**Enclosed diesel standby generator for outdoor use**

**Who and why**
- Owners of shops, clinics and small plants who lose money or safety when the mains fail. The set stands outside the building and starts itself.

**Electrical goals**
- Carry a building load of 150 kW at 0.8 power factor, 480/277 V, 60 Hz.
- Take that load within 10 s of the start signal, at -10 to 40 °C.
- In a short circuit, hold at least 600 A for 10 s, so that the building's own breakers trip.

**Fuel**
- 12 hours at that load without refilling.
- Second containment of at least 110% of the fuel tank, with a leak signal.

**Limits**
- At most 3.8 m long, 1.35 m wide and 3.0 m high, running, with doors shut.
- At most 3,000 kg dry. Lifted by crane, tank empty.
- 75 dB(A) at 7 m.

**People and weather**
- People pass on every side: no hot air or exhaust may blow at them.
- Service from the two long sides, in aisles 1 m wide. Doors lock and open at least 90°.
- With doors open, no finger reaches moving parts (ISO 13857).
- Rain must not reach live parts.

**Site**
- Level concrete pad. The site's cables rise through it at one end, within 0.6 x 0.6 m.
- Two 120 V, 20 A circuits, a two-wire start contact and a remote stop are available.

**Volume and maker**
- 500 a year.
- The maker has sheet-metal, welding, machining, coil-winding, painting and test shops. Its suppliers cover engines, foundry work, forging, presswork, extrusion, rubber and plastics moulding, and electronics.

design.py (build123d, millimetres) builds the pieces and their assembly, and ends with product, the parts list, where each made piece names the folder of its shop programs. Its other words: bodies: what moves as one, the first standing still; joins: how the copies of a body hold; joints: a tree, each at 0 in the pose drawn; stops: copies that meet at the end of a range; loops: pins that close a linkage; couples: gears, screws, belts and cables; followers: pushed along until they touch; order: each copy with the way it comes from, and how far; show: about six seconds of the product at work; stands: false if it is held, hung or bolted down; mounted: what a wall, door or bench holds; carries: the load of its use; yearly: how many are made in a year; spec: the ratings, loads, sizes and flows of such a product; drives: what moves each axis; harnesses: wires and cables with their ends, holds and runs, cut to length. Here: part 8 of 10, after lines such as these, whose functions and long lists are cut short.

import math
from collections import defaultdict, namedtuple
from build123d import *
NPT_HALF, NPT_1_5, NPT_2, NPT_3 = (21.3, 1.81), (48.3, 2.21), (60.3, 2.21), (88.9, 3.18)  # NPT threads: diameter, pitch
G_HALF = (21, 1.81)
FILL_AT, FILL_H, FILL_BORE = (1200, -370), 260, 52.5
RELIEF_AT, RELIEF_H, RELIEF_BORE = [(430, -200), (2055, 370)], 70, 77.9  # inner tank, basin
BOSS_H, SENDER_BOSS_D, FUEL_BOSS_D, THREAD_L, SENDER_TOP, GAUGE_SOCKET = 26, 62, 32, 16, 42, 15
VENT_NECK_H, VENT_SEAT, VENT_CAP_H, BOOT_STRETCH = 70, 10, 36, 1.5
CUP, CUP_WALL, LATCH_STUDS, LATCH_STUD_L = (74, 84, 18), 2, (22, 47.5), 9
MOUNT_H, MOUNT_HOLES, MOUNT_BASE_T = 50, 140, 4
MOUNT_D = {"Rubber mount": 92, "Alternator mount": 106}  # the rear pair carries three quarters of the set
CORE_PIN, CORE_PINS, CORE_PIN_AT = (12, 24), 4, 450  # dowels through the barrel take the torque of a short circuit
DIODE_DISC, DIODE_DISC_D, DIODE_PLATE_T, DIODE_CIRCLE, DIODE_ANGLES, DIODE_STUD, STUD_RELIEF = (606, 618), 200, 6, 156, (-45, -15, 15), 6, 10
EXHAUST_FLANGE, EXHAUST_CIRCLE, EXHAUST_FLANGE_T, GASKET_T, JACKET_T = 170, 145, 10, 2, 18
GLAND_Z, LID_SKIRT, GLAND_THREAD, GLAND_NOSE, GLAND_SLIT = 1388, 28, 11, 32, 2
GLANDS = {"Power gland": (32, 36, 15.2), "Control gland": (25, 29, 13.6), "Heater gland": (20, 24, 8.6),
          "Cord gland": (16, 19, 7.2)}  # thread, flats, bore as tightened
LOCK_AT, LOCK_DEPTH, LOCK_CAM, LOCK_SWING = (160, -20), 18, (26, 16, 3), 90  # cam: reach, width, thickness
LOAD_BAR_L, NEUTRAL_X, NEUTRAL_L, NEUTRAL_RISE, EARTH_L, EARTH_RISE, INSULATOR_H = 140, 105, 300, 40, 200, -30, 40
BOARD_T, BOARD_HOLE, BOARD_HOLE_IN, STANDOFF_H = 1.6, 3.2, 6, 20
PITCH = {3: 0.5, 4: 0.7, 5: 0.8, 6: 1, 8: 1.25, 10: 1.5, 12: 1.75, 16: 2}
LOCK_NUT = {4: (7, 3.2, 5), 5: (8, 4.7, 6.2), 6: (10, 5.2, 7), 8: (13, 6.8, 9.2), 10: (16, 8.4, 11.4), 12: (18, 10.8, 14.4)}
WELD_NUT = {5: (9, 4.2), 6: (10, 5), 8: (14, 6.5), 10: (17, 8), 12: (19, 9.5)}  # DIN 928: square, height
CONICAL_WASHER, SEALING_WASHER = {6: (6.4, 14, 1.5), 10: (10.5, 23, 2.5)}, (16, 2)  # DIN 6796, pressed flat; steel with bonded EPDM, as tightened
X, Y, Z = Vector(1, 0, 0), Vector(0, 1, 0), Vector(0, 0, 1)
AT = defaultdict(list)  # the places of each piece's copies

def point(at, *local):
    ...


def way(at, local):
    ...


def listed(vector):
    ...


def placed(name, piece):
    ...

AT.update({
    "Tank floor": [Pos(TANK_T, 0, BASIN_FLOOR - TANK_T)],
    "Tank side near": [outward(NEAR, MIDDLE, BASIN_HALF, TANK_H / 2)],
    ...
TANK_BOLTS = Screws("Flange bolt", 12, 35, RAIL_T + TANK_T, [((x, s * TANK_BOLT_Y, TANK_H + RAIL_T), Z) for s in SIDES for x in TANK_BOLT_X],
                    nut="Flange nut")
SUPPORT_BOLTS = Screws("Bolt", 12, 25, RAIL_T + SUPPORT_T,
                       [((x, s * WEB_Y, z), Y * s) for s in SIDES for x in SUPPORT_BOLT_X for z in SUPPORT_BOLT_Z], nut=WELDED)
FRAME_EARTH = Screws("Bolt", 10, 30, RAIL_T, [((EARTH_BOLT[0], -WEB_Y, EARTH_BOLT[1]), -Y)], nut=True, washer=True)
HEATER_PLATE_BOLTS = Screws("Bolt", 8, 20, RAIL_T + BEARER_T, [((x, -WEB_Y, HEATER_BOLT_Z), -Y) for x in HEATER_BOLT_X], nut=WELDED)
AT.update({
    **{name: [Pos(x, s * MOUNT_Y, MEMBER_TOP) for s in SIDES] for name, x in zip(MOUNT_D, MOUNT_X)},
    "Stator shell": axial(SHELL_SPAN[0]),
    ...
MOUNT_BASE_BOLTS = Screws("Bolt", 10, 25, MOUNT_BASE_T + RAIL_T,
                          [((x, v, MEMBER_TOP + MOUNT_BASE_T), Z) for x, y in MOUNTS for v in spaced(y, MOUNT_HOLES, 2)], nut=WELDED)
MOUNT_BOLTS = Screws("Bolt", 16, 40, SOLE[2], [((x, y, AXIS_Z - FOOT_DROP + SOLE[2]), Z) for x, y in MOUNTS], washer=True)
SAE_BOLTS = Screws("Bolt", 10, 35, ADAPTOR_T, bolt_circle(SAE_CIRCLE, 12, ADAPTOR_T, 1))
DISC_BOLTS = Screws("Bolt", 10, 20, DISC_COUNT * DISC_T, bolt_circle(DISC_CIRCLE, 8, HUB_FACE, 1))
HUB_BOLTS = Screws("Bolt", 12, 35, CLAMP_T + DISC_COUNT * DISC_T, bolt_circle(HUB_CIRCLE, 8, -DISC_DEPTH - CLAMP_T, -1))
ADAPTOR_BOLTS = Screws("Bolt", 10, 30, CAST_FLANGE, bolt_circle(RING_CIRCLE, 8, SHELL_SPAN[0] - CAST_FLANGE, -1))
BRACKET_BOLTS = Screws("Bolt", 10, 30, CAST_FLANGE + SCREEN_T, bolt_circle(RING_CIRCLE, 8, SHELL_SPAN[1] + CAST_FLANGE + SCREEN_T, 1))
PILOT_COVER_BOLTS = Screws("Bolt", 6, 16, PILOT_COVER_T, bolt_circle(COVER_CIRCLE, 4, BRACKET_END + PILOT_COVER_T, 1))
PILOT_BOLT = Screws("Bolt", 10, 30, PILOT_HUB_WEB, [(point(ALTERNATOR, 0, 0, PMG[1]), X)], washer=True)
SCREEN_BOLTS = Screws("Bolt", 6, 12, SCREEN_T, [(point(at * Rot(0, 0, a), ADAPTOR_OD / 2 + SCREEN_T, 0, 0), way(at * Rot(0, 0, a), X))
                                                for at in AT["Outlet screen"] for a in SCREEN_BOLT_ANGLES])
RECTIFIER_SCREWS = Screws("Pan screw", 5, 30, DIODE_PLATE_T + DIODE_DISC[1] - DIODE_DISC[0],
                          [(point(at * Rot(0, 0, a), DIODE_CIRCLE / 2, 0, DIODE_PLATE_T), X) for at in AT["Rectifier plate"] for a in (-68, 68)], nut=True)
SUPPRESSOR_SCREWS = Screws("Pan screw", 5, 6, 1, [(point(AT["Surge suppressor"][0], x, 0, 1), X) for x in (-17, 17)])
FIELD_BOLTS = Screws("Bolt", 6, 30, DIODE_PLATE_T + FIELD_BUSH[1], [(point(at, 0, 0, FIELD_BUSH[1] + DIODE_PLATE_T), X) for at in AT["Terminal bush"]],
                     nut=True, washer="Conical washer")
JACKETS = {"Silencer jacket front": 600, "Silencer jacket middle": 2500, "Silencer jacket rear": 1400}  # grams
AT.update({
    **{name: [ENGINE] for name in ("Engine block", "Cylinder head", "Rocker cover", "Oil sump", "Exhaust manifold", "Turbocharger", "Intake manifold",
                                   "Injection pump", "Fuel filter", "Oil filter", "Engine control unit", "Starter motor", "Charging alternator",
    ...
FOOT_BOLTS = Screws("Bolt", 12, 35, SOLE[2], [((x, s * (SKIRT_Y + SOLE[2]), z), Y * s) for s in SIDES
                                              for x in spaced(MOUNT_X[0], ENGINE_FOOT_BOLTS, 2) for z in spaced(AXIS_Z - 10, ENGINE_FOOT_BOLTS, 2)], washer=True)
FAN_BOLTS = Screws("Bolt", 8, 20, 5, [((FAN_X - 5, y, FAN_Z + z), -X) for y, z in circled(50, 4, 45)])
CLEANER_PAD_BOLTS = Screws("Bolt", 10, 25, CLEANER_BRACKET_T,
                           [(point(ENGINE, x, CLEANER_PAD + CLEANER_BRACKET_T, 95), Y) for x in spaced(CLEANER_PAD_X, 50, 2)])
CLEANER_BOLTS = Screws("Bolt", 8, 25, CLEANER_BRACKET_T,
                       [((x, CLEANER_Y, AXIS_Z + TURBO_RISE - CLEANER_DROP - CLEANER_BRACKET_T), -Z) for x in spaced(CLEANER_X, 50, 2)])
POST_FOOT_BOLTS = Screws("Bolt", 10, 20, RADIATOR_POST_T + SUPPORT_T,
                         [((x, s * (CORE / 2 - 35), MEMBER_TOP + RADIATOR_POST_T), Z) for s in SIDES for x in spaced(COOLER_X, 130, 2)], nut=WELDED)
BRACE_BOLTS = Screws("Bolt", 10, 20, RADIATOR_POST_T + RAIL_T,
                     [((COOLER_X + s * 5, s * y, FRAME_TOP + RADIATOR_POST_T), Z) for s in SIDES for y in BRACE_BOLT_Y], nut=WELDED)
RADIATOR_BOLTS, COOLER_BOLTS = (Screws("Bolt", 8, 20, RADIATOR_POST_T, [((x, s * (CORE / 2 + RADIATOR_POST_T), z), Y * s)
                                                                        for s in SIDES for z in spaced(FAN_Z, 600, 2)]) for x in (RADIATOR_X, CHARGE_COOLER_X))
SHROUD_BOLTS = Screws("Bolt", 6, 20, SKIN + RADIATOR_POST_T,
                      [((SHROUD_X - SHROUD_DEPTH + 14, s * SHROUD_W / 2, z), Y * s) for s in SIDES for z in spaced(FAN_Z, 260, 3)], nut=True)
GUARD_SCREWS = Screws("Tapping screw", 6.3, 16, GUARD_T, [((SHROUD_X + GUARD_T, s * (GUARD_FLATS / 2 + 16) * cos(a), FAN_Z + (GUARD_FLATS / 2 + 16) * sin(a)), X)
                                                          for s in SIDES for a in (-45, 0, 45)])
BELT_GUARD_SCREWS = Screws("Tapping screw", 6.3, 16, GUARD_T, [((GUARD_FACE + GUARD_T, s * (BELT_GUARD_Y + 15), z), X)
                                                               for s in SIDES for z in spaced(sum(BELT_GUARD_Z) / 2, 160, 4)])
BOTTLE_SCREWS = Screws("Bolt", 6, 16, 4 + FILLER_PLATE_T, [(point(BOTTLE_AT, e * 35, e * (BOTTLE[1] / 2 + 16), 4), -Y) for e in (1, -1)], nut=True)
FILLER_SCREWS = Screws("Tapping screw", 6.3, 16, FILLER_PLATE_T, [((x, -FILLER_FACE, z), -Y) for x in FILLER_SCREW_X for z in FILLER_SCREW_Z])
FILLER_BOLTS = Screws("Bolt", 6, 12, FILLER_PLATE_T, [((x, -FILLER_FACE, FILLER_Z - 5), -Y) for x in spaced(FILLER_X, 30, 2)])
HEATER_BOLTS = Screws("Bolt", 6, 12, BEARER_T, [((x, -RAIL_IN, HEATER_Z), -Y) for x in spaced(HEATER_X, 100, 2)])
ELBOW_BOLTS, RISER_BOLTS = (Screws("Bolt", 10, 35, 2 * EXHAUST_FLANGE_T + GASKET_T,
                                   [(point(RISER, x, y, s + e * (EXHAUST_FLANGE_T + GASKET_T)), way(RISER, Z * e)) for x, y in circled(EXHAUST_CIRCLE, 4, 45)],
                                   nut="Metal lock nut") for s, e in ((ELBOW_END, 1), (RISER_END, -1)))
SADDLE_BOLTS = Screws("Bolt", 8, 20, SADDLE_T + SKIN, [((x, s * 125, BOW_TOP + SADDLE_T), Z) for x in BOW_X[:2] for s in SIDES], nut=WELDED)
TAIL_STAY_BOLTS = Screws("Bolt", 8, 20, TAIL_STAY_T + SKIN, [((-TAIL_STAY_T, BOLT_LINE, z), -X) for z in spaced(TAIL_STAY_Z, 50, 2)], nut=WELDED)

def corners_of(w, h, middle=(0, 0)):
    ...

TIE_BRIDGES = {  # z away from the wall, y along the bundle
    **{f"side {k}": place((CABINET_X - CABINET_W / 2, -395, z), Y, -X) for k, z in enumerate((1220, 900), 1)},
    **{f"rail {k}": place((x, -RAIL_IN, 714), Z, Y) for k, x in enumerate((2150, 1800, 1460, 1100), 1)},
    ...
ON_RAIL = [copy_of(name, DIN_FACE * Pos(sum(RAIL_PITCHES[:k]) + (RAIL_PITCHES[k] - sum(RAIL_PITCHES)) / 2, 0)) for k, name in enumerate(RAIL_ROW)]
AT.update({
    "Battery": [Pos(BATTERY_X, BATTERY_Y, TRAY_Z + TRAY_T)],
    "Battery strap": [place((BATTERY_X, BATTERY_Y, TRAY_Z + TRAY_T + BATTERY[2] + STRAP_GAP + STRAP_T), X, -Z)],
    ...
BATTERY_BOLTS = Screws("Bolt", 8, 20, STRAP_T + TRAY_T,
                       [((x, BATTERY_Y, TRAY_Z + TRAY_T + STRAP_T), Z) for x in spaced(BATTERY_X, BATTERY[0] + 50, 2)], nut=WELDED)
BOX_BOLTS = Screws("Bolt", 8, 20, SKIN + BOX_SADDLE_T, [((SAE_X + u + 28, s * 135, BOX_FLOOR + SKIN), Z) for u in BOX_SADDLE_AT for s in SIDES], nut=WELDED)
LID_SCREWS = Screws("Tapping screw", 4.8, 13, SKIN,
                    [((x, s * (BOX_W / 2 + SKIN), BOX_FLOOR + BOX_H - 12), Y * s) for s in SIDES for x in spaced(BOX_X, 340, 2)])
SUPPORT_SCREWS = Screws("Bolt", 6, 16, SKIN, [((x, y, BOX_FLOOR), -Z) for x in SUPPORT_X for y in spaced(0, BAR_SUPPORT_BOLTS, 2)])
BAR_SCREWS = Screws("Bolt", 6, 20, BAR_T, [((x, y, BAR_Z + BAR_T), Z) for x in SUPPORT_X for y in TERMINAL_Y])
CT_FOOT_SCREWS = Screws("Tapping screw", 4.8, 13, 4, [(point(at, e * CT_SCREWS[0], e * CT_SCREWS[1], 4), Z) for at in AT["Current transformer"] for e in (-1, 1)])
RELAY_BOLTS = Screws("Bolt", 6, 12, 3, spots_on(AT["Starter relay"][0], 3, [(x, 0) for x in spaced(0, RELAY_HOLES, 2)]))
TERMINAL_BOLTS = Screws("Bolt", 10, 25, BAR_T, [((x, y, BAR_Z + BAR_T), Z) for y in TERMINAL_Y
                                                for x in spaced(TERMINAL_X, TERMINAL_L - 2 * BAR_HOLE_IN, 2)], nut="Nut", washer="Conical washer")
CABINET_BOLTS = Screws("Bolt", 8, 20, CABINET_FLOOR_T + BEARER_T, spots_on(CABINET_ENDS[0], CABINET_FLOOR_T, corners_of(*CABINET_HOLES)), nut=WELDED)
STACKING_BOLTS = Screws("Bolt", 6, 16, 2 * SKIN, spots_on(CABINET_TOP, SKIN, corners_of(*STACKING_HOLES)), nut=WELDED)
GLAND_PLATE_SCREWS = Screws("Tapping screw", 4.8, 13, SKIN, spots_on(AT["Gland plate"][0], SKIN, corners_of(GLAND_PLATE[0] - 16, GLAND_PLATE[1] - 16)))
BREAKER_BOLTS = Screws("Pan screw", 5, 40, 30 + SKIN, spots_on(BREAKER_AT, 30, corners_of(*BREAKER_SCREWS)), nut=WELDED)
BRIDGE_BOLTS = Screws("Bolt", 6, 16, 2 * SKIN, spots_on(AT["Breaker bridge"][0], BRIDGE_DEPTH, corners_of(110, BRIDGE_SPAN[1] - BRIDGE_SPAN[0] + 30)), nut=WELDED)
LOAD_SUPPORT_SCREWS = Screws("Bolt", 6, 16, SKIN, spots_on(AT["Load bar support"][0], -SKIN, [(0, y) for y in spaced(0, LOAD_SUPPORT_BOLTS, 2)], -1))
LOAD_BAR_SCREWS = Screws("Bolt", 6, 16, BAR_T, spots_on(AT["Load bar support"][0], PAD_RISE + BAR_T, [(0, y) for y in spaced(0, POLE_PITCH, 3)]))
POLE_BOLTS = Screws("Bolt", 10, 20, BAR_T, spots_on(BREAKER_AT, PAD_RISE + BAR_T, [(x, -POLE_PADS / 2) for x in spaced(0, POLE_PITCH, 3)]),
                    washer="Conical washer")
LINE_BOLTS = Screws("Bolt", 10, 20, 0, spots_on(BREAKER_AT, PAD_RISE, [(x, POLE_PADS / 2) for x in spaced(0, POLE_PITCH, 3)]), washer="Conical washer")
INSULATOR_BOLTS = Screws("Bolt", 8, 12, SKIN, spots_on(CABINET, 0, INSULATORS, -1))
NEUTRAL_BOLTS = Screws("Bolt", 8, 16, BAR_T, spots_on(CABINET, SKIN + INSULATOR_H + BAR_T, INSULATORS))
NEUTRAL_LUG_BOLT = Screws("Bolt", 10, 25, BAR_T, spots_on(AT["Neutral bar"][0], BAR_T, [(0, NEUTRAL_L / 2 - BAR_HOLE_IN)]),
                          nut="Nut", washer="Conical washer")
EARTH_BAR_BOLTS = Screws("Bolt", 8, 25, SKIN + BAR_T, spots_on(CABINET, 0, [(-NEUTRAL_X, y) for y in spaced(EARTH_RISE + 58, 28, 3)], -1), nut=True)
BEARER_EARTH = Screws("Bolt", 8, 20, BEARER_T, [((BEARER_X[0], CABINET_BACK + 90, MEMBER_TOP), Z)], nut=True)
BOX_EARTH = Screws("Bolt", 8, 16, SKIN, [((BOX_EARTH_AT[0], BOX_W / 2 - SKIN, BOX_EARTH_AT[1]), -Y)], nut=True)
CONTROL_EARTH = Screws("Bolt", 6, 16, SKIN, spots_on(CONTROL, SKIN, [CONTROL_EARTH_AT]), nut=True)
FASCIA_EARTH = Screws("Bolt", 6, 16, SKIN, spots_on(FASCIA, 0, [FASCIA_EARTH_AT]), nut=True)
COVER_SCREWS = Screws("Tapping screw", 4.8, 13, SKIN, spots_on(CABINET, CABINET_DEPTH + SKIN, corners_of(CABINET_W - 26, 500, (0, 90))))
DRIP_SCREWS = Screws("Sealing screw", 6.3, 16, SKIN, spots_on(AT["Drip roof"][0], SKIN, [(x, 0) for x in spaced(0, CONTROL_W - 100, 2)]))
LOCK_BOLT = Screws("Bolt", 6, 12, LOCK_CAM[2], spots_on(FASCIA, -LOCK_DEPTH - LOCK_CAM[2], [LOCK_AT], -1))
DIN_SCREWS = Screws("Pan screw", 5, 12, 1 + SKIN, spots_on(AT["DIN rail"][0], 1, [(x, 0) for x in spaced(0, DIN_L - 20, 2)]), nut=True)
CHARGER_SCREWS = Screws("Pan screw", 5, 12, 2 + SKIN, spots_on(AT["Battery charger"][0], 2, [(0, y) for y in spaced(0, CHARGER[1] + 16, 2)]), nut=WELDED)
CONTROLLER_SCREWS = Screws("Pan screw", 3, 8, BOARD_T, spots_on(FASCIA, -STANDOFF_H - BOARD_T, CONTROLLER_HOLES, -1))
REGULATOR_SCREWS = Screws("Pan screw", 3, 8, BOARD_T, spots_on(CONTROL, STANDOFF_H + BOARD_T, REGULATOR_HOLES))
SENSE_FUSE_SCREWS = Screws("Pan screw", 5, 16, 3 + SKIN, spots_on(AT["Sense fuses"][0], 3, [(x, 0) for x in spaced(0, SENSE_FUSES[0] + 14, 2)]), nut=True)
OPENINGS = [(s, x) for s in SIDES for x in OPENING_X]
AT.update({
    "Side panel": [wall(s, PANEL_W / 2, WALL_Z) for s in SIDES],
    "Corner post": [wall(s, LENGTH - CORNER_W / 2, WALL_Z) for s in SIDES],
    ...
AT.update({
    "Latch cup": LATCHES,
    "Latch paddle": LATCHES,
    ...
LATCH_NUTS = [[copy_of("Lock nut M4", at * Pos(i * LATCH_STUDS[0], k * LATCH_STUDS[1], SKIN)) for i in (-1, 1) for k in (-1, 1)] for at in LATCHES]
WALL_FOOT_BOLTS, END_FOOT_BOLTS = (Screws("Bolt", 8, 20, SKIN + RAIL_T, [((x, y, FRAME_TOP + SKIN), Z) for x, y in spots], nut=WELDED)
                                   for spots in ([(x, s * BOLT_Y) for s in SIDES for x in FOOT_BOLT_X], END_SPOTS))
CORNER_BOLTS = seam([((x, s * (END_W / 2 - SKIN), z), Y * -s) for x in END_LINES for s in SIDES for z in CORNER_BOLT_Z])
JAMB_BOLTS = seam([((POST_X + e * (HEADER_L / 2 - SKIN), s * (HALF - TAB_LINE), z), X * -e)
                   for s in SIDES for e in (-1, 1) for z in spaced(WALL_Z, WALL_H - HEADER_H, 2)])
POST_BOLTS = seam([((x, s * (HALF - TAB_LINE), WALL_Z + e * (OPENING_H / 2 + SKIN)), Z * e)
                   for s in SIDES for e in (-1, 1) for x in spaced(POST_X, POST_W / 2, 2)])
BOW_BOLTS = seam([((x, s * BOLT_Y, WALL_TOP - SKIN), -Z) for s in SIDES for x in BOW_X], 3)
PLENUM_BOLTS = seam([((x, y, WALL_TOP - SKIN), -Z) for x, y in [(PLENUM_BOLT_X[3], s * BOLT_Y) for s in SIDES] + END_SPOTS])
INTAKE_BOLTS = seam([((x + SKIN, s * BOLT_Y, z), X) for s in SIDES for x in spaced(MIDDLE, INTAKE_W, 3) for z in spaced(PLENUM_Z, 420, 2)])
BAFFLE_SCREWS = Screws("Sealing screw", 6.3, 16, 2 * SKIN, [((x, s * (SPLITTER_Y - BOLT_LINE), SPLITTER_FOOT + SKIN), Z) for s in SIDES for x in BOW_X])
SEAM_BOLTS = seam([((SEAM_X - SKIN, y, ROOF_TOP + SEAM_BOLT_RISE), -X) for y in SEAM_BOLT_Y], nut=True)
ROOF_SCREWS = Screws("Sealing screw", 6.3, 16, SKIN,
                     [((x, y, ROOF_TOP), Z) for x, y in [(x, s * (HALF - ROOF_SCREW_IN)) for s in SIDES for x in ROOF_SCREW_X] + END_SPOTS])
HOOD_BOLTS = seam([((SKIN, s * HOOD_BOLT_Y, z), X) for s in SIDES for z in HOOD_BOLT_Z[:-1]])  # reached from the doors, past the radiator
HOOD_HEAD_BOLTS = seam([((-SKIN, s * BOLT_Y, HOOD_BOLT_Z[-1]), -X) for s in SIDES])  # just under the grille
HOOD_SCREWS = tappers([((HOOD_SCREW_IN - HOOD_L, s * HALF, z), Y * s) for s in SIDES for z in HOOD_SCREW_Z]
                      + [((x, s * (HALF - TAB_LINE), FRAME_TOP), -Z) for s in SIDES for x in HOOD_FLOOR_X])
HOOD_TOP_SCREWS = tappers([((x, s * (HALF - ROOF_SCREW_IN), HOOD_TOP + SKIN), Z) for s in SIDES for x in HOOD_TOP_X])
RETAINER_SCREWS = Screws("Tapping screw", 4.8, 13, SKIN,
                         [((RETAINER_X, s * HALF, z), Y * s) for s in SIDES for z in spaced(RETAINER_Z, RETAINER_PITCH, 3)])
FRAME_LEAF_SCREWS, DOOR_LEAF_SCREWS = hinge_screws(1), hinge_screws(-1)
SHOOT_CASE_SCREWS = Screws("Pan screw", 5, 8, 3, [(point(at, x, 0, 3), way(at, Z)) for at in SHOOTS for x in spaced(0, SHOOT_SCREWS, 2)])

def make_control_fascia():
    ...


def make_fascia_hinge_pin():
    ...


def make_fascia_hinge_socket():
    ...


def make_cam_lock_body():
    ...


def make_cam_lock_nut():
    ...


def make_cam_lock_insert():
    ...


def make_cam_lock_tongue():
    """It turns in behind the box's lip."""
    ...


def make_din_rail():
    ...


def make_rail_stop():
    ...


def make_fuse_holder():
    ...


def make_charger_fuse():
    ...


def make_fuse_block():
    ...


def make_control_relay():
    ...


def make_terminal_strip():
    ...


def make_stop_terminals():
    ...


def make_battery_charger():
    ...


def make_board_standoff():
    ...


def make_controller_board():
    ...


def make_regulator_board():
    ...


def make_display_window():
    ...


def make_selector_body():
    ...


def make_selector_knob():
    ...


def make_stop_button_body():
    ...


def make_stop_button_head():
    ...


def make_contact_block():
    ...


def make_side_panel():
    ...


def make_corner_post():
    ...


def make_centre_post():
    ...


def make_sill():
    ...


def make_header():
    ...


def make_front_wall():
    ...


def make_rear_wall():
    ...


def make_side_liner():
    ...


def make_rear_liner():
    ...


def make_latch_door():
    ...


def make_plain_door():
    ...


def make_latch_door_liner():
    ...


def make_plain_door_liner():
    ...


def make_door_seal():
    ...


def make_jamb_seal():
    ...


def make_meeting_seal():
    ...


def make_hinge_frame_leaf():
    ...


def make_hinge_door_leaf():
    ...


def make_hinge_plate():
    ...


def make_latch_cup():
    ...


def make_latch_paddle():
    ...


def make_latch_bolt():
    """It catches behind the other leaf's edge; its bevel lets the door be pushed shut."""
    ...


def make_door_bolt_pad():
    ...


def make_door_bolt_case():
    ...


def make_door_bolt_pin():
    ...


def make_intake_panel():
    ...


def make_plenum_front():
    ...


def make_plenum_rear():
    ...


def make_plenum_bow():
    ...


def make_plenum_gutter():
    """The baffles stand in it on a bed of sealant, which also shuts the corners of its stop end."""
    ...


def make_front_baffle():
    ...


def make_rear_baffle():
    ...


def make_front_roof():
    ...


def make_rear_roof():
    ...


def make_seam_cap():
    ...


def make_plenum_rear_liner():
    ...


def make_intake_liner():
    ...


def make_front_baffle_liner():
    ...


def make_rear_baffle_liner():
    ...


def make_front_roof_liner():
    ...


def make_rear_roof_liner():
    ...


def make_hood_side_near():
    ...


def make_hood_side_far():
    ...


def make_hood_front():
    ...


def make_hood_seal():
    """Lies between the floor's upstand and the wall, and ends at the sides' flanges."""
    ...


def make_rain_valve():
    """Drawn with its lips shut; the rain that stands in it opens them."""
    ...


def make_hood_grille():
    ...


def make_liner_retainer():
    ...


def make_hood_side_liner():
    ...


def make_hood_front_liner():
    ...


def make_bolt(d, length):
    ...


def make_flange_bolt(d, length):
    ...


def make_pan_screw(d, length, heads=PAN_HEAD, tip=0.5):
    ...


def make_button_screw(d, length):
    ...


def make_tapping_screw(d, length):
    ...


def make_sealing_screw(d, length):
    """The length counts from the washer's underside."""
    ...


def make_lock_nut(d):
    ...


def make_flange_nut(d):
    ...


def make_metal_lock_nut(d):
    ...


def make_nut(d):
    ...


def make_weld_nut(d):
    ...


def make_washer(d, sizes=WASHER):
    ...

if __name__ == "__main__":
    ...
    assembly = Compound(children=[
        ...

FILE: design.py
        *placed("Control fascia", make_control_fascia()),  # Control fascia
        *placed("Fascia hinge pin", make_fascia_hinge_pin()),  # Fascia hinge pin
        *placed("Fascia hinge socket", make_fascia_hinge_socket()),  # Fascia hinge socket
        *placed("Cam lock body", make_cam_lock_body()),  # Cam lock body
        *placed("Cam lock nut", make_cam_lock_nut()),  # Cam lock nut
        *placed("Cam lock insert", make_cam_lock_insert()),  # Cam lock insert
        *placed("Cam lock tongue", make_cam_lock_tongue()),  # Cam lock tongue
        *placed("DIN rail", make_din_rail()),  # DIN rail
        *placed("Rail stop", make_rail_stop()),  # Rail stop
        *placed("Fuse holder", make_fuse_holder()),  # Fuse holder
        *placed("Charger fuse", make_charger_fuse()),  # Charger fuse
        *placed("Fuse block", make_fuse_block()),  # Fuse block
        *placed("Control relay", make_control_relay()),  # Control relay
        *placed("Terminal strip", make_terminal_strip()),  # Terminal strip
        *placed("Stop terminals", make_stop_terminals()),  # Stop terminals
        *placed("Battery charger", make_battery_charger()),  # Battery charger
        *placed("Board standoff", make_board_standoff()),  # Board standoff
        *placed("Controller board", make_controller_board()),  # Controller board
        *placed("Regulator board", make_regulator_board()),  # Regulator board
        *placed("Display window", make_display_window()),  # Display window
        *placed("Selector body", make_selector_body()),  # Selector body
        *placed("Selector knob", make_selector_knob()),  # Selector knob
        *placed("Stop button body", make_stop_button_body()),  # Stop button body
        *placed("Stop button head", make_stop_button_head()),  # Stop button head
        *placed("Contact block", make_contact_block()),  # Contact block
        *placed("Side panel", make_side_panel()),  # Side panel
        *placed("Corner post", make_corner_post()),  # Corner post
        *placed("Centre post", make_centre_post()),  # Centre post
        *placed("Sill", make_sill()),  # Sill
        *placed("Header", make_header()),  # Header
        *placed("Front wall", make_front_wall()),  # Front wall
        *placed("Rear wall", make_rear_wall()),  # Rear wall
        *placed("Side liner", make_side_liner()),  # Side liner
        *placed("Rear liner", make_rear_liner()),  # Rear liner
        *placed("Latch door", make_latch_door()),  # Latch door
        *placed("Plain door", make_plain_door()),  # Plain door
        *placed("Latch door liner", make_latch_door_liner()),  # Latch door liner
        *placed("Plain door liner", make_plain_door_liner()),  # Plain door liner
        *placed("Door seal", make_door_seal()),  # Door seal
        *placed("Jamb seal", make_jamb_seal()),  # Jamb seal
        *placed("Meeting seal", make_meeting_seal()),  # Meeting seal
        *placed("Hinge frame leaf", make_hinge_frame_leaf()),  # Hinge frame leaf
        *placed("Hinge door leaf", make_hinge_door_leaf()),  # Hinge door leaf
        *placed("Hinge plate", make_hinge_plate()),  # Hinge plate
        *placed("Latch cup", make_latch_cup()),  # Latch cup
        *placed("Latch paddle", make_latch_paddle()),  # Latch paddle
        *placed("Latch bolt", make_latch_bolt()),  # Latch bolt
        *placed("Door bolt pad", make_door_bolt_pad()),  # Door bolt pad
        *placed("Door bolt case", make_door_bolt_case()),  # Door bolt case
        *placed("Door bolt pin", make_door_bolt_pin()),  # Door bolt pin
        *placed("Intake panel", make_intake_panel()),  # Intake panel
        *placed("Plenum front", make_plenum_front()),  # Plenum front
        *placed("Plenum rear", make_plenum_rear()),  # Plenum rear
        *placed("Plenum bow", make_plenum_bow()),  # Plenum bow
        *placed("Plenum gutter", make_plenum_gutter()),  # Plenum gutter
        *placed("Front baffle", make_front_baffle()),  # Front baffle
        *placed("Rear baffle", make_rear_baffle()),  # Rear baffle
        *placed("Front roof", make_front_roof()),  # Front roof
        *placed("Rear roof", make_rear_roof()),  # Rear roof
        *placed("Seam cap", make_seam_cap()),  # Seam cap
        *placed("Plenum rear liner", make_plenum_rear_liner()),  # Plenum rear liner
        *placed("Intake liner", make_intake_liner()),  # Intake liner
        *placed("Front baffle liner", make_front_baffle_liner()),  # Front baffle liner
        *placed("Rear baffle liner", make_rear_baffle_liner()),  # Rear baffle liner
        *placed("Front roof liner", make_front_roof_liner()),  # Front roof liner
        *placed("Rear roof liner", make_rear_roof_liner()),  # Rear roof liner
        *placed("Hood side near", make_hood_side_near()),  # Hood side near
        *placed("Hood side far", make_hood_side_far()),  # Hood side far
        *placed("Hood front", make_hood_front()),  # Hood front
        *placed("Hood grille", make_hood_grille()),  # Hood grille
        *placed("Liner retainer", make_liner_retainer()),  # Liner retainer
        *placed("Hood side liner", make_hood_side_liner()),  # Hood side liner
        *placed("Hood front liner", make_hood_front_liner()),  # Hood front liner
        *placed("Hood seal", make_hood_seal()),  # Hood seal
        *placed("Rain valve", make_rain_valve()),  # Rain valve
        *placed("Bolt M6x12", make_bolt(6, 12)),  # Bolt M6x12
        *placed("Bolt M6x16", make_bolt(6, 16)),  # Bolt M6x16
        *placed("Bolt M6x20", make_bolt(6, 20)),  # Bolt M6x20
        *placed("Bolt M6x30", make_bolt(6, 30)),  # Bolt M6x30
        *placed("Bolt M8x12", make_bolt(8, 12)),  # Bolt M8x12
        *placed("Bolt M8x16", make_bolt(8, 16)),  # Bolt M8x16
        *placed("Bolt M8x20", make_bolt(8, 20)),  # Bolt M8x20
        *placed("Bolt M8x25", make_bolt(8, 25)),  # Bolt M8x25
        *placed("Bolt M10x20", make_bolt(10, 20)),  # Bolt M10x20
        *placed("Bolt M10x25", make_bolt(10, 25)),  # Bolt M10x25
        *placed("Bolt M10x30", make_bolt(10, 30)),  # Bolt M10x30
        *placed("Bolt M10x35", make_bolt(10, 35)),  # Bolt M10x35
        *placed("Bolt M12x25", make_bolt(12, 25)),  # Bolt M12x25
        *placed("Bolt M12x35", make_bolt(12, 35)),  # Bolt M12x35
        *placed("Bolt M16x40", make_bolt(16, 40)),  # Bolt M16x40
        *placed("Button screw M5x16", make_button_screw(5, 16)),  # Button screw M5x16
        *placed("Conical washer M6", make_washer(6, CONICAL_WASHER)),  # Conical washer M6
        *placed("Conical washer M10", make_washer(10, CONICAL_WASHER)),  # Conical washer M10
        *placed("Flange bolt M12x35", make_flange_bolt(12, 35)),  # Flange bolt M12x35
        *placed("Flange nut M12", make_flange_nut(12)),  # Flange nut M12
        *placed("Lock nut M4", make_lock_nut(4)),  # Lock nut M4
        *placed("Lock nut M5", make_lock_nut(5)),  # Lock nut M5
        *placed("Lock nut M6", make_lock_nut(6)),  # Lock nut M6
        *placed("Lock nut M8", make_lock_nut(8)),  # Lock nut M8
        *placed("Lock nut M10", make_lock_nut(10)),  # Lock nut M10
        *placed("Metal lock nut M10", make_metal_lock_nut(10)),  # Metal lock nut M10
        *placed("Nut M10", make_nut(10)),  # Nut M10
        *placed("Pan screw M3x8", make_pan_screw(3, 8)),  # Pan screw M3x8
        *placed("Pan screw M5x6", make_pan_screw(5, 6)),  # Pan screw M5x6
        *placed("Pan screw M5x8", make_pan_screw(5, 8)),  # Pan screw M5x8
        *placed("Pan screw M5x12", make_pan_screw(5, 12)),  # Pan screw M5x12
        *placed("Pan screw M5x16", make_pan_screw(5, 16)),  # Pan screw M5x16
        *placed("Pan screw M5x30", make_pan_screw(5, 30)),  # Pan screw M5x30
        *placed("Pan screw M5x40", make_pan_screw(5, 40)),  # Pan screw M5x40
        *placed("Sealing screw 6.3x16", make_sealing_screw(6.3, 16)),  # Sealing screw 6.3x16
        *placed("Tapping screw 4.8x13", make_tapping_screw(4.8, 13)),  # Tapping screw 4.8x13
        *placed("Tapping screw 6.3x16", make_tapping_screw(6.3, 16)),  # Tapping screw 6.3x16
        *placed("Washer M10", make_washer(10)),  # Washer M10
        *placed("Washer M12", make_washer(12)),  # Washer M12
        *placed("Washer M16", make_washer(16)),  # Washer M16
        *placed("Weld nut M5", make_weld_nut(5)),  # Weld nut M5
        *placed("Weld nut M6", make_weld_nut(6)),  # Weld nut M6
        *placed("Weld nut M8", make_weld_nut(8)),  # Weld nut M8
        *placed("Weld nut M10", make_weld_nut(10)),  # Weld nut M10
        *placed("Weld nut M12", make_weld_nut(12)),  # Weld nut M12
    ])


# ==================== Parts list ====================

def made(material, finish, *names, **more):
    return {name: {"folder": name.lower().replace(" ", "_"), "material": material, "finish": finish, **more} for name in names}


def bought(what, material, finish, grams, *threads):
    return {"bought": what, "material": material, "finish": finish, "grams": grams, **({"threads": threads} if threads else {})}


def male(size, start, end, at=(0, 0)):
    return {"male": True, "d": size[0], "pitch": size[1], "from": [*at, start], "to": [*at, end]}


def female(size, start, end):
    return {**male(size, start, end), "male": False}


def tapped(name, *sets, reach=None):
    """The threads that these screws find in a bought piece."""
    return [{"male": False, "d": screws.d, "pitch": PITCH[screws.d], "from": listed(point(at, 0, 0, -screws.grip)),
             "to": listed(point(at, 0, 0, -screws.length - screws.d / 2))} for screws in sets for at in screws.on(name, reach)]


GREY, FRAME_BLACK, TANK_BLACK, MACHINE_GREY, HOT_SILVER = "#67696b paint", "#3c3c3d paint", "#262627 paint", "#4b4f54 paint", "#a9abad paint"
STEEL, SHEET_STEEL, CORE_STEEL, STAINLESS = "mild steel S235", "steel DC01", "electrical steel M400-50A", "stainless steel 304"
DIESEL = "diesel engine 6.7 L, six in line, turbocharged, 200 kW at 1800 rpm, SAE 3 / 11.5, 12 V"
SLAM_LATCH = "key-locking paddle latch with spring-loaded slam bolt"
CAM_LOCK = "quarter-turn lock 22 mm with slotted insert and detent"
STANDARDS = {"Bolt": "ISO4017", "Nut": "ISO4032", "Lock nut": "ISO7040", "Washer": "ISO7089", "Pan screw": "ISO7045", "Button screw": "ISO7380",
             "Tapping screw": "TAPPING"}
PANEL_THREAD = (22, 1), 0, -18

PIECES = {
    # Tank and frame
    **made(STEEL, TANK_BLACK, "Tank floor", "Tank side near", "Tank side far", "Tank end", "Tank bulkhead", "Tank stiffener", "Tank top", "Vent pipe"),
    **made(STEEL, "steel", "Tank spacer"),
    **made(STEEL, TANK_BLACK, "Inner tank shell", "Inner tank end", inside="steel"),
    **made(STEEL, "steel", "Tank baffle", "Dip tube"),
    **made(STEEL, TANK_BLACK, "Fill neck", threads=[male(NPT_2, FILL_H, FILL_H - THREAD_L)]),
    **made(STEEL, TANK_BLACK, "Relief neck", threads=[male(NPT_3, RELIEF_H, RELIEF_H - THREAD_L)]),
    **made(STEEL, TANK_BLACK, "Vent neck", threads=[male(NPT_2, VENT_NECK_H, VENT_NECK_H - THREAD_L)]),
    **made(STEEL, TANK_BLACK, "Sender boss", threads=[female(NPT_1_5, BOSS_H, 0)]),
    **made(STEEL, TANK_BLACK, "Fuel boss", threads=[female(NPT_HALF, BOSS_H, BOSS_H - THREAD_L)]),
    "Fill cap collar": bought("lockable hinged fill cap 2 in NPT", "aluminium", "aluminium", 180, female(NPT_2, -THREAD_L, 0)),
    "Fill cap lid": bought("lockable hinged fill cap 2 in NPT", "aluminium", "aluminium", 130),
    "Emergency vent body": bought("weighted emergency vent 3 in NPT", "cast iron", "zinc steel", 1100, female(NPT_3, -THREAD_L, 0)),
    "Emergency vent lid": bought("weighted emergency vent 3 in NPT", "cast iron", "zinc steel", 1400),
    "Level gauge": bought("float fuel gauge with sender 240-33 ohm, 1 1/2 in NPT", "zinc", "zinc steel", 600, male(NPT_1_5, 0, -THREAD_L)),
    "Leak switch": bought("float switch 12 V 0.5 A, 1 1/2 in NPT", "brass", "brass", 550, male(NPT_1_5, 0, -THREAD_L)),
    "Vent union": bought("compression union 2 in NPT for 60.3 pipe", "steel", "zinc steel", 1050, female(NPT_2, -THREAD_L, 0)),
    "Vent cap": bought("screened mushroom vent cap for 60.3 pipe", "aluminium", "aluminium", 270),
    "Hose tail": bought("hose tail 10 x 1/2 in NPT", "brass", "brass", 80, male(NPT_HALF, 0, 2 - THREAD_L)),
    **made(STEEL, FRAME_BLACK, "Frame rail near", "Frame rail far", "Frame end", "Mount member", "Cabinet bearer", "Lifting gusset", "Lifting plate",
           "Battery tray", "Battery strap", "Radiator support", "Radiator post", "Radiator brace", "Filler bracket", "Heater plate", "Engine foot",
           "Foot gusset", "Cleaner bracket"),
    **made(SHEET_STEEL, FRAME_BLACK, "Tie bridge", "Fan shroud", "Fan guard", "Belt guard near", "Belt guard far", "Belt guard apron"),
    **{name: bought(f"captive anti-vibration mount {d} x {MOUNT_H}, M16, {kg} kg", "steel", "black paint", grams, *tapped(name, MOUNT_BOLTS, reach=MOUNT_HOLES))
       for (name, d), kg, grams in zip(MOUNT_D.items(), (450, 750), (1100, 1500))},

    # Alternator
    **made(STEEL, MACHINE_GREY, "Stator shell", "Stator ring", "Air baffle", "Lifting lug", "Stator cradle", "Stator sole", "Box saddle"),
    **made(SHEET_STEEL, MACHINE_GREY, "Outlet screen", "Inlet screen", "Pilot cover", "Terminal box", "Terminal lid"),
    **made("cast iron", MACHINE_GREY, "Adaptor", "End bracket"),
    **made("ductile iron", "cast iron", "Drive hub"),
    **made("aluminium A356", "aluminium", "Alternator fan"),
    **made(CORE_STEEL, "steel", "Stator core", "Rotor core", "Exciter stator", "Exciter armature", "Pilot stator"),
    **made("copper winding", "copper", "Stator winding", "Field coil", "Exciter coil", "Armature winding", "Pilot winding"),
    **made("insulation winding", "#e6dcbc plastic", "Slot liner", "Pole wrap"),
    **made("G10 laminate", "#a9b47c plastic", "Slot wedge", "Rectifier disc"),
    **made("pultruded GRP", "#a9b47c plastic", "Coil wedge"),
    **made("copper ETP", "copper", "Damper plate", "Damper bar"),
    **made("steel C45", "steel", "Rotor shaft", "Pilot hub"),
    **made("structural steel S355", "zinc steel", "Coupling disc", "Disc clamp ring"),
    **made("aluminium 6061-T6", "tin", "Rectifier plate"),
    **made("copper ETP", "tin", "Terminal bush"),
    "Bearing O-ring": bought("O-ring 129.5 x 3", "rubber NBR", "black rubber", 4),
    **{f"Bearing {which} ring": bought("sealed ball bearing 6312-2RS C3, 60 x 130 x 31", "bearing steel", "steel", grams)
       for which, grams in (("outer", 1150), ("inner", 570))},
    "Bearing circlip": {**bought("circlip DIN 471 60 x 2", "spring steel", "blackened steel", 13), "flexible": True},
    "Rectifier circlip": {**bought("circlip DIN 471 90 x 3", "spring steel", "blackened steel", 45), "flexible": True},
    "Core pin": {"bought": "ISO2338 {}x{}".format(*CORE_PIN)},
    "Drive key": bought("parallel key DIN 6885 A 20 x 12 x 140", "steel", "steel", 255),
    "Core key": bought("parallel key DIN 6885 A 28 x 16 x 220", "steel", "steel", 750),
    "Pilot magnet": bought("ring magnet 120 x 100 x 25, twelve poles, bonded NdFeB BNP-10, Br 0.68 T, epoxy coated", "magnet NdFeB", "dark grey paint", 520),
    **{f"{which} diode": bought(f"stud diode M6, 70 A 1200 V, {stud_pole} on the stud", "copper", "chrome", 17, male((DIODE_STUD, PITCH[DIODE_STUD]), 0, -11))
       for which, stud_pole in (("Forward", "cathode"), ("Reverse", "anode"))},
    "Surge suppressor": bought("strap varistor 250 V, 130 J", "PBT", "red plastic", 15),

    # Engine
    "Engine block": bought(DIESEL, "cast iron", MACHINE_GREY, 225000, *tapped("Engine block", SAE_BOLTS, FOOT_BOLTS, CLEANER_PAD_BOLTS, RELAY_BOLTS)),
    "Crankshaft": bought(DIESEL, "steel", "steel", 115000, *tapped("Crankshaft", DISC_BOLTS)),
    "Fan pulley": bought(DIESEL, "steel", "blackened steel", 6000, *tapped("Fan pulley", FAN_BOLTS)),
    "Charging pulley": bought(DIESEL, "steel", "blackened steel", 500),
    "Connecting rod": bought(DIESEL, "steel", "steel", 1700),
    "Piston": bought(DIESEL, "aluminium", "aluminium", 1500),
    "Cylinder head": bought(DIESEL, "cast iron", MACHINE_GREY, 72000),
    "Rocker cover": bought(DIESEL, "aluminium", MACHINE_GREY, 5000),
    "Oil sump": bought(DIESEL, "steel", MACHINE_GREY, 14000),
    "Exhaust manifold": bought(DIESEL, "cast iron", "#8a8078 paint", 14000),
    "Turbocharger": bought(DIESEL, "cast iron", "#8a8078 paint", 20000),
    "Intake manifold": bought(DIESEL, "aluminium", MACHINE_GREY, 6000),
    "Injection pump": bought(DIESEL, "steel", "aluminium", 11000),
    "Fuel filter": bought(DIESEL, "steel", "white paint", 4000),
    "Oil filter": bought(DIESEL, "steel", "white paint", 2000),
    "Engine control unit": bought(DIESEL, "aluminium", "aluminium", 2000),
    "Starter motor": bought(DIESEL, "steel", "black paint", 11000),
    "Charging alternator": bought(DIESEL, "aluminium", "aluminium", 7000),
    "Fan belt": bought("elastic ribbed belt 8PK", "rubber EPDM", "black rubber", 190),

    # Air, coolant and fuel
    "Radiator": bought("radiator 874 x 874, 110 kW, with duct flange", "aluminium", "black paint", 46000, *tapped("Radiator", RADIATOR_BOLTS)),
    "Charge cooler": bought("charge-air cooler 874 x 854, 35 kW", "aluminium", "aluminium", 20000, *tapped("Charge cooler", COOLER_BOLTS)),
    "Radiator fan": bought("nine-blade pusher impeller 660", "PA6-GF30", "black plastic", 3800),
    "Air cleaner": bought("dry air cleaner 10 in with paper element and rain hood", "PP", "black plastic", 4500, *tapped("Air cleaner", CLEANER_BOLTS)),
    "Coolant heater": bought("coolant heater 120 V 1500 W with thermostat and thermal cut-out", "aluminium", "aluminium", 1600,
                             *tapped("Coolant heater", HEATER_BOLTS)),
    "Overflow bottle": bought("coolant recovery bottle 2 L", "PP", "white plastic", 380),
    "Filler neck": bought("remote coolant filler neck with 1 bar cap", "aluminium", "aluminium", 320, *tapped("Filler neck", FILLER_BOLTS)),
    "Drain cock": bought("bulkhead ball cock G1/2 with hose tail and cap", "brass", "brass", 260, male(G_HALF, 0, -16)),
    "Drain cock nut": bought("back nut G1/2", "brass", "brass", 15, female(G_HALF, 0, -6)),
    **made(STEEL, HOT_SILVER, "Charge pipe"),
    "Charge coupler": bought("charge-air hump hose 70 x 100", "silicone", "#b5482a rubber", 150),
    **{name: bought(what, f"rubber {compound}", "black rubber", grams) for name, what, compound, grams in (
        ("Intake hose", "air intake hose 90", "EPDM", 220), ("Top hose", "upper radiator hose 50", "EPDM", 640),
        ("Bottom hose", "lower radiator hose 50", "EPDM", 950), ("Filler hose", "coolant hose 25", "EPDM", 95),
        ("Heater feed hose", "heater hose 16", "EPDM", 130), ("Heater return hose", "heater hose 16", "EPDM", 250),
        ("Overflow hose", "overflow hose 10", "EPDM", 70), ("Coolant drain hose", "coolant hose 16", "EPDM", 160),
        ("Fuel hose", "diesel fuel hose 10", "NBR", 170), ("Oil drain hose", "oil hose 16", "NBR", 90))},
    **{name: {**bought(f"worm-drive hose clip {d}", "stainless steel", "stainless steel", grams), "flexible": True} for name, d, grams in (
        ("Intake clip", 100, 35), ("Coolant clip", 60, 26), ("Riser band", 140, 42), ("Silencer band", 360, 88))},
    "Charge clip": {**bought("T-bolt hose clip 80", "stainless steel", "stainless steel", 40), "flexible": True},
    **{name: {**bought(f"spring band hose clip {d}", "spring steel", "zinc steel", grams), "flexible": True} for name, d, grams in (
        ("Heater clip", 24, 6), ("Drain clip", 24, 6), ("Fuel clip", 18, 4), ("Overflow clip", 16, 3), ("Filler clip", 33, 9))},

    # Exhaust
    **made(STEEL, HOT_SILVER, "Exhaust flange", "Exhaust riser", "Silencer inlet", "Silencer shell", "Silencer end", "Silencer baffle", "Silencer tube",
           "Silencer outlet", "Silencer saddle", "Tail pipe", "Tail stay", "Bellows collar"),
    **{name: bought(f"glass-fibre exhaust lagging {JACKET_T} thick, 650 C", "glass fibre felt", "#b9bbbd paint", grams)
       for name, grams in {**JACKETS, "Riser jacket": 900}.items()},
    **{name: bought(f"silica-fibre exhaust blanket {JACKET_T} thick, 1000 C, with hooks and lacing wire", "glass fibre felt", "#b9bbbd paint", grams)
       for name, grams in (("Manifold jacket", 900), ("Turbine jacket", 800), ("Bellows jacket", 900))},
    "Tail clamp": bought("exhaust band clamp 4 in", "stainless steel", "stainless steel", 420),
    "Rain cap collar": bought("counterweighted rain cap 4 in with clamp", "steel", "zinc steel", 190),
    "Rain cap flap": bought("counterweighted rain cap 4 in with clamp", "steel", "zinc steel", 160),

    # Electrics
    **made(SHEET_STEEL, GREY, "Breaker cabinet"),
    **made(STEEL, GREY, "Cabinet floor"),
    **made(SHEET_STEEL, GREY, "Cable box", "Cabinet partition", "Breaker bridge", "Breaker cover", "Control box", "Control box floor", "Control box top",
           "Drip roof", "Control fascia"),
    **made("aluminium 5052-H32", "aluminium", "Gland plate"),
    **made("GPO-3 laminate", "#a5352b plastic", "Bar support", "Load bar support"),
    **made("copper ETP", "tin", "Terminal bar", "Load bar", "Neutral bar", "Earth bar"),
    **made("FR4", "green", "Controller board", "Regulator board"),
    **made("acrylic", "clear", "Display window"),
    "Battery": bought("lead-acid starter battery 12 V 100 Ah 900 A", "PP", "black plastic", 24000),
    "Plus clamp": bought("battery post clamp + with stud M10 and a tap M6 fused at 20 A", "brass", "red plastic", 210),
    "Minus clamp": bought("battery post clamp - with studs M10 and M6", "brass", "black plastic", 200),
    "Starter relay": bought("starter relay 12 V 100 A, coil 3 A earthed at its foot", "steel", "zinc steel", 330),
    "Lead sleeve": bought("oval sleeve grommet 110 x 36", "silicone", "black rubber", 50),
    "Partition grommet": bought("grommet for a hole of 32", "rubber EPDM", "black rubber", 6),
    "Current transformer": bought("current transformer 300/1 A for a bar 30 x 10, with open-circuit protection", "PC V0", "black plastic", 320),
    "Sense fuses": bought("fuse block 600 V with three fuses 10 x 38 of 2 A", "PA6", "black plastic", 130),
    **{name: bought(f"cable gland M{size} x 1.5", "PA6", "black plastic", size, male((size, 1.5), 0, -GLAND_THREAD)) for name, (size, _, _) in GLANDS.items()},
    **{f"{name} nut": bought(f"gland lock nut M{size} x 1.5", "PA6", "black plastic", size // 8, female((size, 1.5), 0, -6))
       for name, (size, _, _) in GLANDS.items()},
    "Breaker case": bought("moulded-case circuit breaker, three poles, 480 V 300 A 35 kA", "BMC", "dark grey plastic", 5600,
                           *tapped("Breaker case", POLE_BOLTS, LINE_BOLTS)),
    "Breaker toggle": bought("moulded-case circuit breaker, three poles, 480 V 300 A 35 kA", "BMC", "black plastic", 30),
    "Phase barrier": bought("push-in interphase barrier for a 400 A breaker", "PC V0", "black plastic", 35),
    "Bar insulator": bought("stand-off insulator 40, M8, 1000 V", "BMC", "#a5352b plastic", 70,
                            *tapped("Bar insulator", INSULATOR_BOLTS, NEUTRAL_BOLTS, reach=2 * INSULATOR_H)),
    "DIN rail": bought("DIN rail 35 x 7.5, slotted", "steel", "zinc steel", 100),
    "Rail stop": bought("DIN rail end stop", "PA6", "dark grey plastic", 8),
    "Terminal strip": bought("DIN terminal strip, six ways 6 mm2, 41 A, with jumpers", "PA6", "grey plastic", 90),
    "Stop terminals": bought("DIN terminal strip, two ways 6 mm2, 41 A", "PA6", "grey plastic", 30),
    **{name: bought(f"DIN fuse holder with fuse 10 x 38, {amps} A", "PA6", "white plastic", 65) for name, amps in (("Fuse holder", 16), ("Charger fuse", 4))},
    "Fuse block": bought("DIN fuse block, three fuses 10 x 38 of 4, 10 and 6 A on a common feed", "PA6", "white plastic", 190),
    "Control relay": bought("DIN relay, coil 12 V 0.5 W, contact 16 A", "PA6", "#2a4fb0 plastic", 70),
    "Battery charger": bought("float battery charger 120 V to 12 V 10 A, fused", "aluminium", "aluminium", 1600),
    "Board standoff": {"bought": f"STANDOFF M3x{STANDOFF_H}"},
    **{f"Fascia hinge {part}": bought("weld-on hinge 10 x 60 with a stop at 105 degrees", "steel", GREY, grams) for part, grams in (("pin", 42), ("socket", 28))},
    "Cam lock body": bought(CAM_LOCK, "zinc", "chrome", 36, male(*PANEL_THREAD)),
    "Cam lock insert": bought(CAM_LOCK, "zinc", "chrome", 25, female((LOCK_BOLT.d, PITCH[LOCK_BOLT.d]), 0.3 - LOCK_DEPTH - LOCK_CAM[2], -6)),
    "Cam lock nut": bought("back nut M22 x 1", "steel", "zinc steel", 12, female(PANEL_THREAD[0], 0, -6)),
    "Cam lock tongue": bought("cranked cam 32 for a square of 8", "steel", "zinc steel", 19),
    "Stop button body": bought("emergency stop button 22 mm, latching", "PA6", "yellow plastic", 20, male(*PANEL_THREAD)),
    "Stop button head": bought("emergency stop button 22 mm, latching", "PA6", "red plastic", 20),
    "Selector body": bought("selector switch 22 mm, auto-off-run", "PA6", "chrome", 20, male(*PANEL_THREAD)),
    "Selector knob": bought("selector switch 22 mm, auto-off-run", "PA6", "black plastic", 10),
    "Contact block": bought("contact block for a 22 mm device, two poles, 6 A", "PA6", "dark grey plastic", 35, female(*PANEL_THREAD)),

    # Enclosure
    **made(SHEET_STEEL, GREY, "Side panel", "Corner post", "Centre post", "Sill", "Header", "Front wall", "Rear wall", "Latch door", "Plain door",
           "Intake panel", "Plenum front", "Plenum rear", "Plenum bow", "Plenum gutter", "Front baffle", "Rear baffle", "Front roof", "Rear roof",
           "Hood side near", "Hood side far", "Hood front", "Hood grille", "Liner retainer"),
    **made(STEEL, GREY, "Door bolt pad", "Hinge plate"),
    **made("foam", "#8c8e90 plastic", "Latch door liner", "Plain door liner", "Side liner", "Rear liner", "Plenum rear liner", "Intake liner",
           "Front baffle liner", "Rear baffle liner", "Front roof liner", "Rear roof liner", "Hood side liner", "Hood front liner"),
    **made("rubber EPDM", "black rubber", "Door seal", "Jamb seal", "Meeting seal", "Seam cap"),
    "Vent boot": bought("roof flashing boot for a pipe of 60", "rubber EPDM", "black rubber", 60),
    "Rain valve": bought("flanged duckbill valve 25, opens at 25 mm of water", "rubber EPDM", "black rubber", 15),
    **{f"Hinge {which} leaf": bought("butt hinge 62 x 80", "stainless steel", "stainless steel", 105) for which in ("frame", "door")},
    "Latch cup": bought(SLAM_LATCH, "stainless steel", "stainless steel", 470,
                        *[male((4, PITCH[4]), 0, LATCH_STUD_L, at) for at in corners_of(2 * LATCH_STUDS[0], 2 * LATCH_STUDS[1])]),
    "Latch paddle": bought(SLAM_LATCH, "stainless steel", "stainless steel", 140),
    "Latch bolt": bought(SLAM_LATCH, "stainless steel", "stainless steel", 115),
    "Door bolt case": bought("spring-loaded shoot latch 8", "steel", "zinc steel", 110),
    "Door bolt pin": bought("spring-loaded shoot latch 8", "steel", "zinc steel", 50),

    # Foam strips and flexible joints
    **made("foam", "black rubber", "Radiator seal", "Cover seal", "Fascia seal", "Battery pad", "Hood seal"),
    **made(STEEL, HOT_SILVER, "Hose bead"),
    **made(STAINLESS, "stainless steel", "Exhaust bellows"),
    "Exhaust gasket": bought("four-bolt graphite exhaust gasket 4 in", "graphite", "dark grey paint", 60),

    # Fasteners
    **{f"Conical washer M{d}": bought(f"conical spring washer DIN 6796 M{d}", "spring steel", "zinc steel", grams) for d, grams in zip(CONICAL_WASHER, (1.4, 6))},
    "Flange bolt M12x35": bought("hexagon flange bolt DIN 6921 M12 x 35", "steel", "zinc steel", 55, male((12, PITCH[12]), 0, -35)),
    "Flange nut M12": bought("flange lock nut DIN 6926 M12", "steel", "zinc steel", 24, female((12, PITCH[12]), 0, LOCK_NUT[12][2])),
    "Metal lock nut M10": bought("all-metal lock nut ISO 7042 M10", "steel", "copper", 12, female((10, PITCH[10]), 0, 10)),
    "Sealing screw 6.3x16": bought("roofing screw 6.3 with bonded sealing washer 16", "steel", "zinc steel", 8, male((6.3, -1.8), 0, -16)),

    **{name: {"bought": f"{STANDARDS[kind]} {size}"} for name in AT for kind, _, size in [name.rpartition(" ")] if kind in STANDARDS},
    "Lock nut M4": {"bought": "ISO10511 M4"},
    "Button screw M5x16": {"bought": "ISO7380 M5x16", "finish": "stainless steel"},
    **{f"Weld nut M{d}": bought(f"square weld nut DIN 928 M{d}, unplated", "steel", "steel", grams, female((d, PITCH[d]), 0, WELD_NUT[d][1]))
       for d, grams in zip(WELD_NUT, (2, 3, 8, 14, 20))},
}


def every(*names):
    """All copies of these pieces; a copy's own name, or a group's, stands for itself."""
    return [copy for name in names for copy in ([f"{name}-{k + 1}" for k in range(len(AT[name]))] if name in AT else [name])]


def share(k, count, *names):
    """The k-th of so many equal shares of each piece's copies."""
    return [copy for name in names for size in [len(AT[name]) // count] for copy in every(name)[k * size:(k + 1) * size]]


# ==================== Joins ====================

def onto(how, base, *names):
    """Joins every copy of these pieces to every copy of the base."""
    return [[copy, other, how] for other in every(base) for copy in every(*names)]


def paired(how, base, *names):
    """Shares the copies of these pieces out among those of the base."""
    return [[copy, other, how] for k, other in enumerate(every(base)) for copy in share(k, len(AT[base]), *names)]


TANK_SIDES, RAILS, HOOD_SIDES = ([f"{name} {side}-1" for side in ("near", "far")] for name in ("Tank side", "Frame rail", "Hood side"))
BRIDGE = dict(zip(TIE_BRIDGES, every("Tie bridge")))
HOSES = {  # what each end is pushed onto
    "Intake hose-1": ("Turbocharger-1", "Air cleaner-1"),
    "Charge coupler-1": ("Charge cooler-1", "Charge pipe-1"), "Charge coupler-2": ("Turbocharger-1", "Charge pipe-1"),
    "Charge coupler-3": ("Charge cooler-1", "Charge pipe-2"), "Charge coupler-4": ("Intake manifold-1", "Charge pipe-2"),
    "Top hose-1": ("Radiator-1", "Cylinder head-1"), "Bottom hose-1": ("Radiator-1", "Engine block-1"),
    "Heater feed hose-1": ("Coolant heater-1", "Engine block-1"), "Heater return hose-1": ("Coolant heater-1", "Engine block-1"),
    "Oil drain hose-1": ("Oil sump-1", "Drain cock-1"), "Coolant drain hose-1": ("Radiator-1", "Drain cock-2"),
    "Fuel hose-1": ("Hose tail-1", "Fuel filter-1"), "Fuel hose-2": ("Hose tail-2", "Fuel filter-1"),
    "Overflow hose-1": ("Filler neck-1", "Overflow bottle-1"), "Filler hose-1": ("Radiator-1", "Filler neck-1"),
}
HOSE_CLIPS = every("Intake clip", "Charge clip", "Coolant clip", "Heater clip", "Drain clip", "Fuel clip", "Overflow clip", "Filler clip")
CARRIERS = {  # what the weld nuts of each set of screws sit on, in equal shares
    SUPPORT_BOLTS: ["Radiator support"], POST_FOOT_BOLTS: ["Radiator support"], HEATER_PLATE_BOLTS: ["Heater plate"],
    MOUNT_BASE_BOLTS: ["Mount member"], BATTERY_BOLTS: ["Battery tray"], CABINET_BOLTS: ["Cabinet bearer"], WALL_FOOT_BOLTS: RAILS,
    END_FOOT_BOLTS: ["Frame end"], BOX_BOLTS: ["Box saddle"], STACKING_BOLTS: ["Cabinet partition-1"], BREAKER_BOLTS: ["Breaker bridge"],
    BRIDGE_BOLTS: ["Breaker bridge"], CORNER_BOLTS: ["Side panel", "Corner post"], POST_BOLTS: ["Centre post"],
    BOW_BOLTS: ["Plenum bow"] * 2, SADDLE_BOLTS: every("Plenum bow")[:2], CHARGER_SCREWS: ["Control box"],
    PLENUM_BOLTS: [*every("Intake panel")[1::2], *["Plenum front"] * 3, *["Plenum rear"] * 3],
    INTAKE_BOLTS: [copy for k in (0, 1) for copy in ("Plenum front", *share(k, 2, "Intake panel"))],
    JAMB_BOLTS: [copy for k in (0, 1) for copy in share(k, 2, "Side panel", "Corner post")],
    HOOD_BOLTS: HOOD_SIDES, HOOD_HEAD_BOLTS: ["Plenum front"], TAIL_STAY_BOLTS: ["Plenum front"], BRACE_BOLTS: RAILS,
}
WELD_NUTS = [(carrier, *parts[-1]) for screws, names in CARRIERS.items() for carriers in [every(*names)] for k, carrier in enumerate(carriers)
             for _, parts in screws.some(k, len(carriers))]  # carrier, nut, the way it comes from, its travel
HINGED = [*[copy for k in (0, 1) for copy in share(k, 2, "Side panel", "Centre post", "Centre post", "Corner post")],
          *[copy for k in range(len(OPENINGS)) for copy in share(k, 4, "Latch door", "Plain door")]]
WELD_NUTS += [(HINGED[k // 2], plate, way(at, Z), 11) for k, (plate, at) in enumerate(zip(every("Hinge plate"), AT["Hinge plate"]))]


def bridges(*rows):
    return [copy for name, copy in BRIDGE.items() if name.startswith(rows)]


JOINS = [  # nuts and hinge plates are projection welded; copper, bellows and beads TIG; all other steel MIG
    *[[nut, carrier, "weld"] for carrier, nut, _, _ in WELD_NUTS],

    # Tank and frame
    *[join for k, side in enumerate(TANK_SIDES)
      for join in onto("weld", side, "Tank floor", "Tank end", "Tank bulkhead", "Tank top", *share(k, 2, "Tank stiffener"))],
    *onto("weld", "Tank floor", "Tank end-1", "Tank bulkhead", "Tank spacer"),
    *onto("weld", "Inner tank shell", "Inner tank end", "Tank baffle"),
    *onto("weld", "Tank top", "Tank end-1", "Tank bulkhead", "Inner tank shell", "Inner tank end", "Tank baffle", "Fill neck", "Relief neck", "Vent neck",
          "Sender boss", "Fuel boss", *bridges("deck")),
    *paired("weld", "Fuel boss", "Dip tube"),
    *onto("crimp", "Vent pipe", "Vent union", "Vent cap"),  # the union grips by a cutting ring under its nut
    *[join for k, side in enumerate(RAILS)
      for join in onto("weld", side, "Frame end", "Mount member", "Cabinet bearer", *share(k, 2, "Lifting gusset", "Lifting plate"))],
    *paired("weld", "Lifting plate", "Lifting gusset"),
    *onto("weld", "Frame rail near", *bridges("rail")),
    *onto("weld", "Frame rail far", "Battery tray"),

    # Alternator
    *onto("weld", "Stator shell", "Stator ring", "Air baffle", "Lifting lug", "Stator cradle", "Box saddle"),
    *onto("weld", "Stator sole", "Stator cradle"),
    *onto("press", "Stator shell", "Stator core"),
    *onto("press", "Stator core", "Core pin"),  # m6 in a reamed hole
    *onto("glue", "Stator core", "Slot liner"),
    *paired("glue", "Slot liner", "Slot wedge"),
    *onto("glue", "Stator winding", "Slot liner"),
    *onto("press", "End bracket", "Exciter stator", "Pilot stator"),
    *onto("glue", "Exciter stator", "Exciter coil"),
    *onto("glue", "Pilot stator", "Pilot winding"),
    *onto("press", "Rotor shaft", "Rotor core", "Alternator fan", "Drive hub", "Rectifier disc", "Exciter armature", "Bearing inner ring", "Pilot hub"),
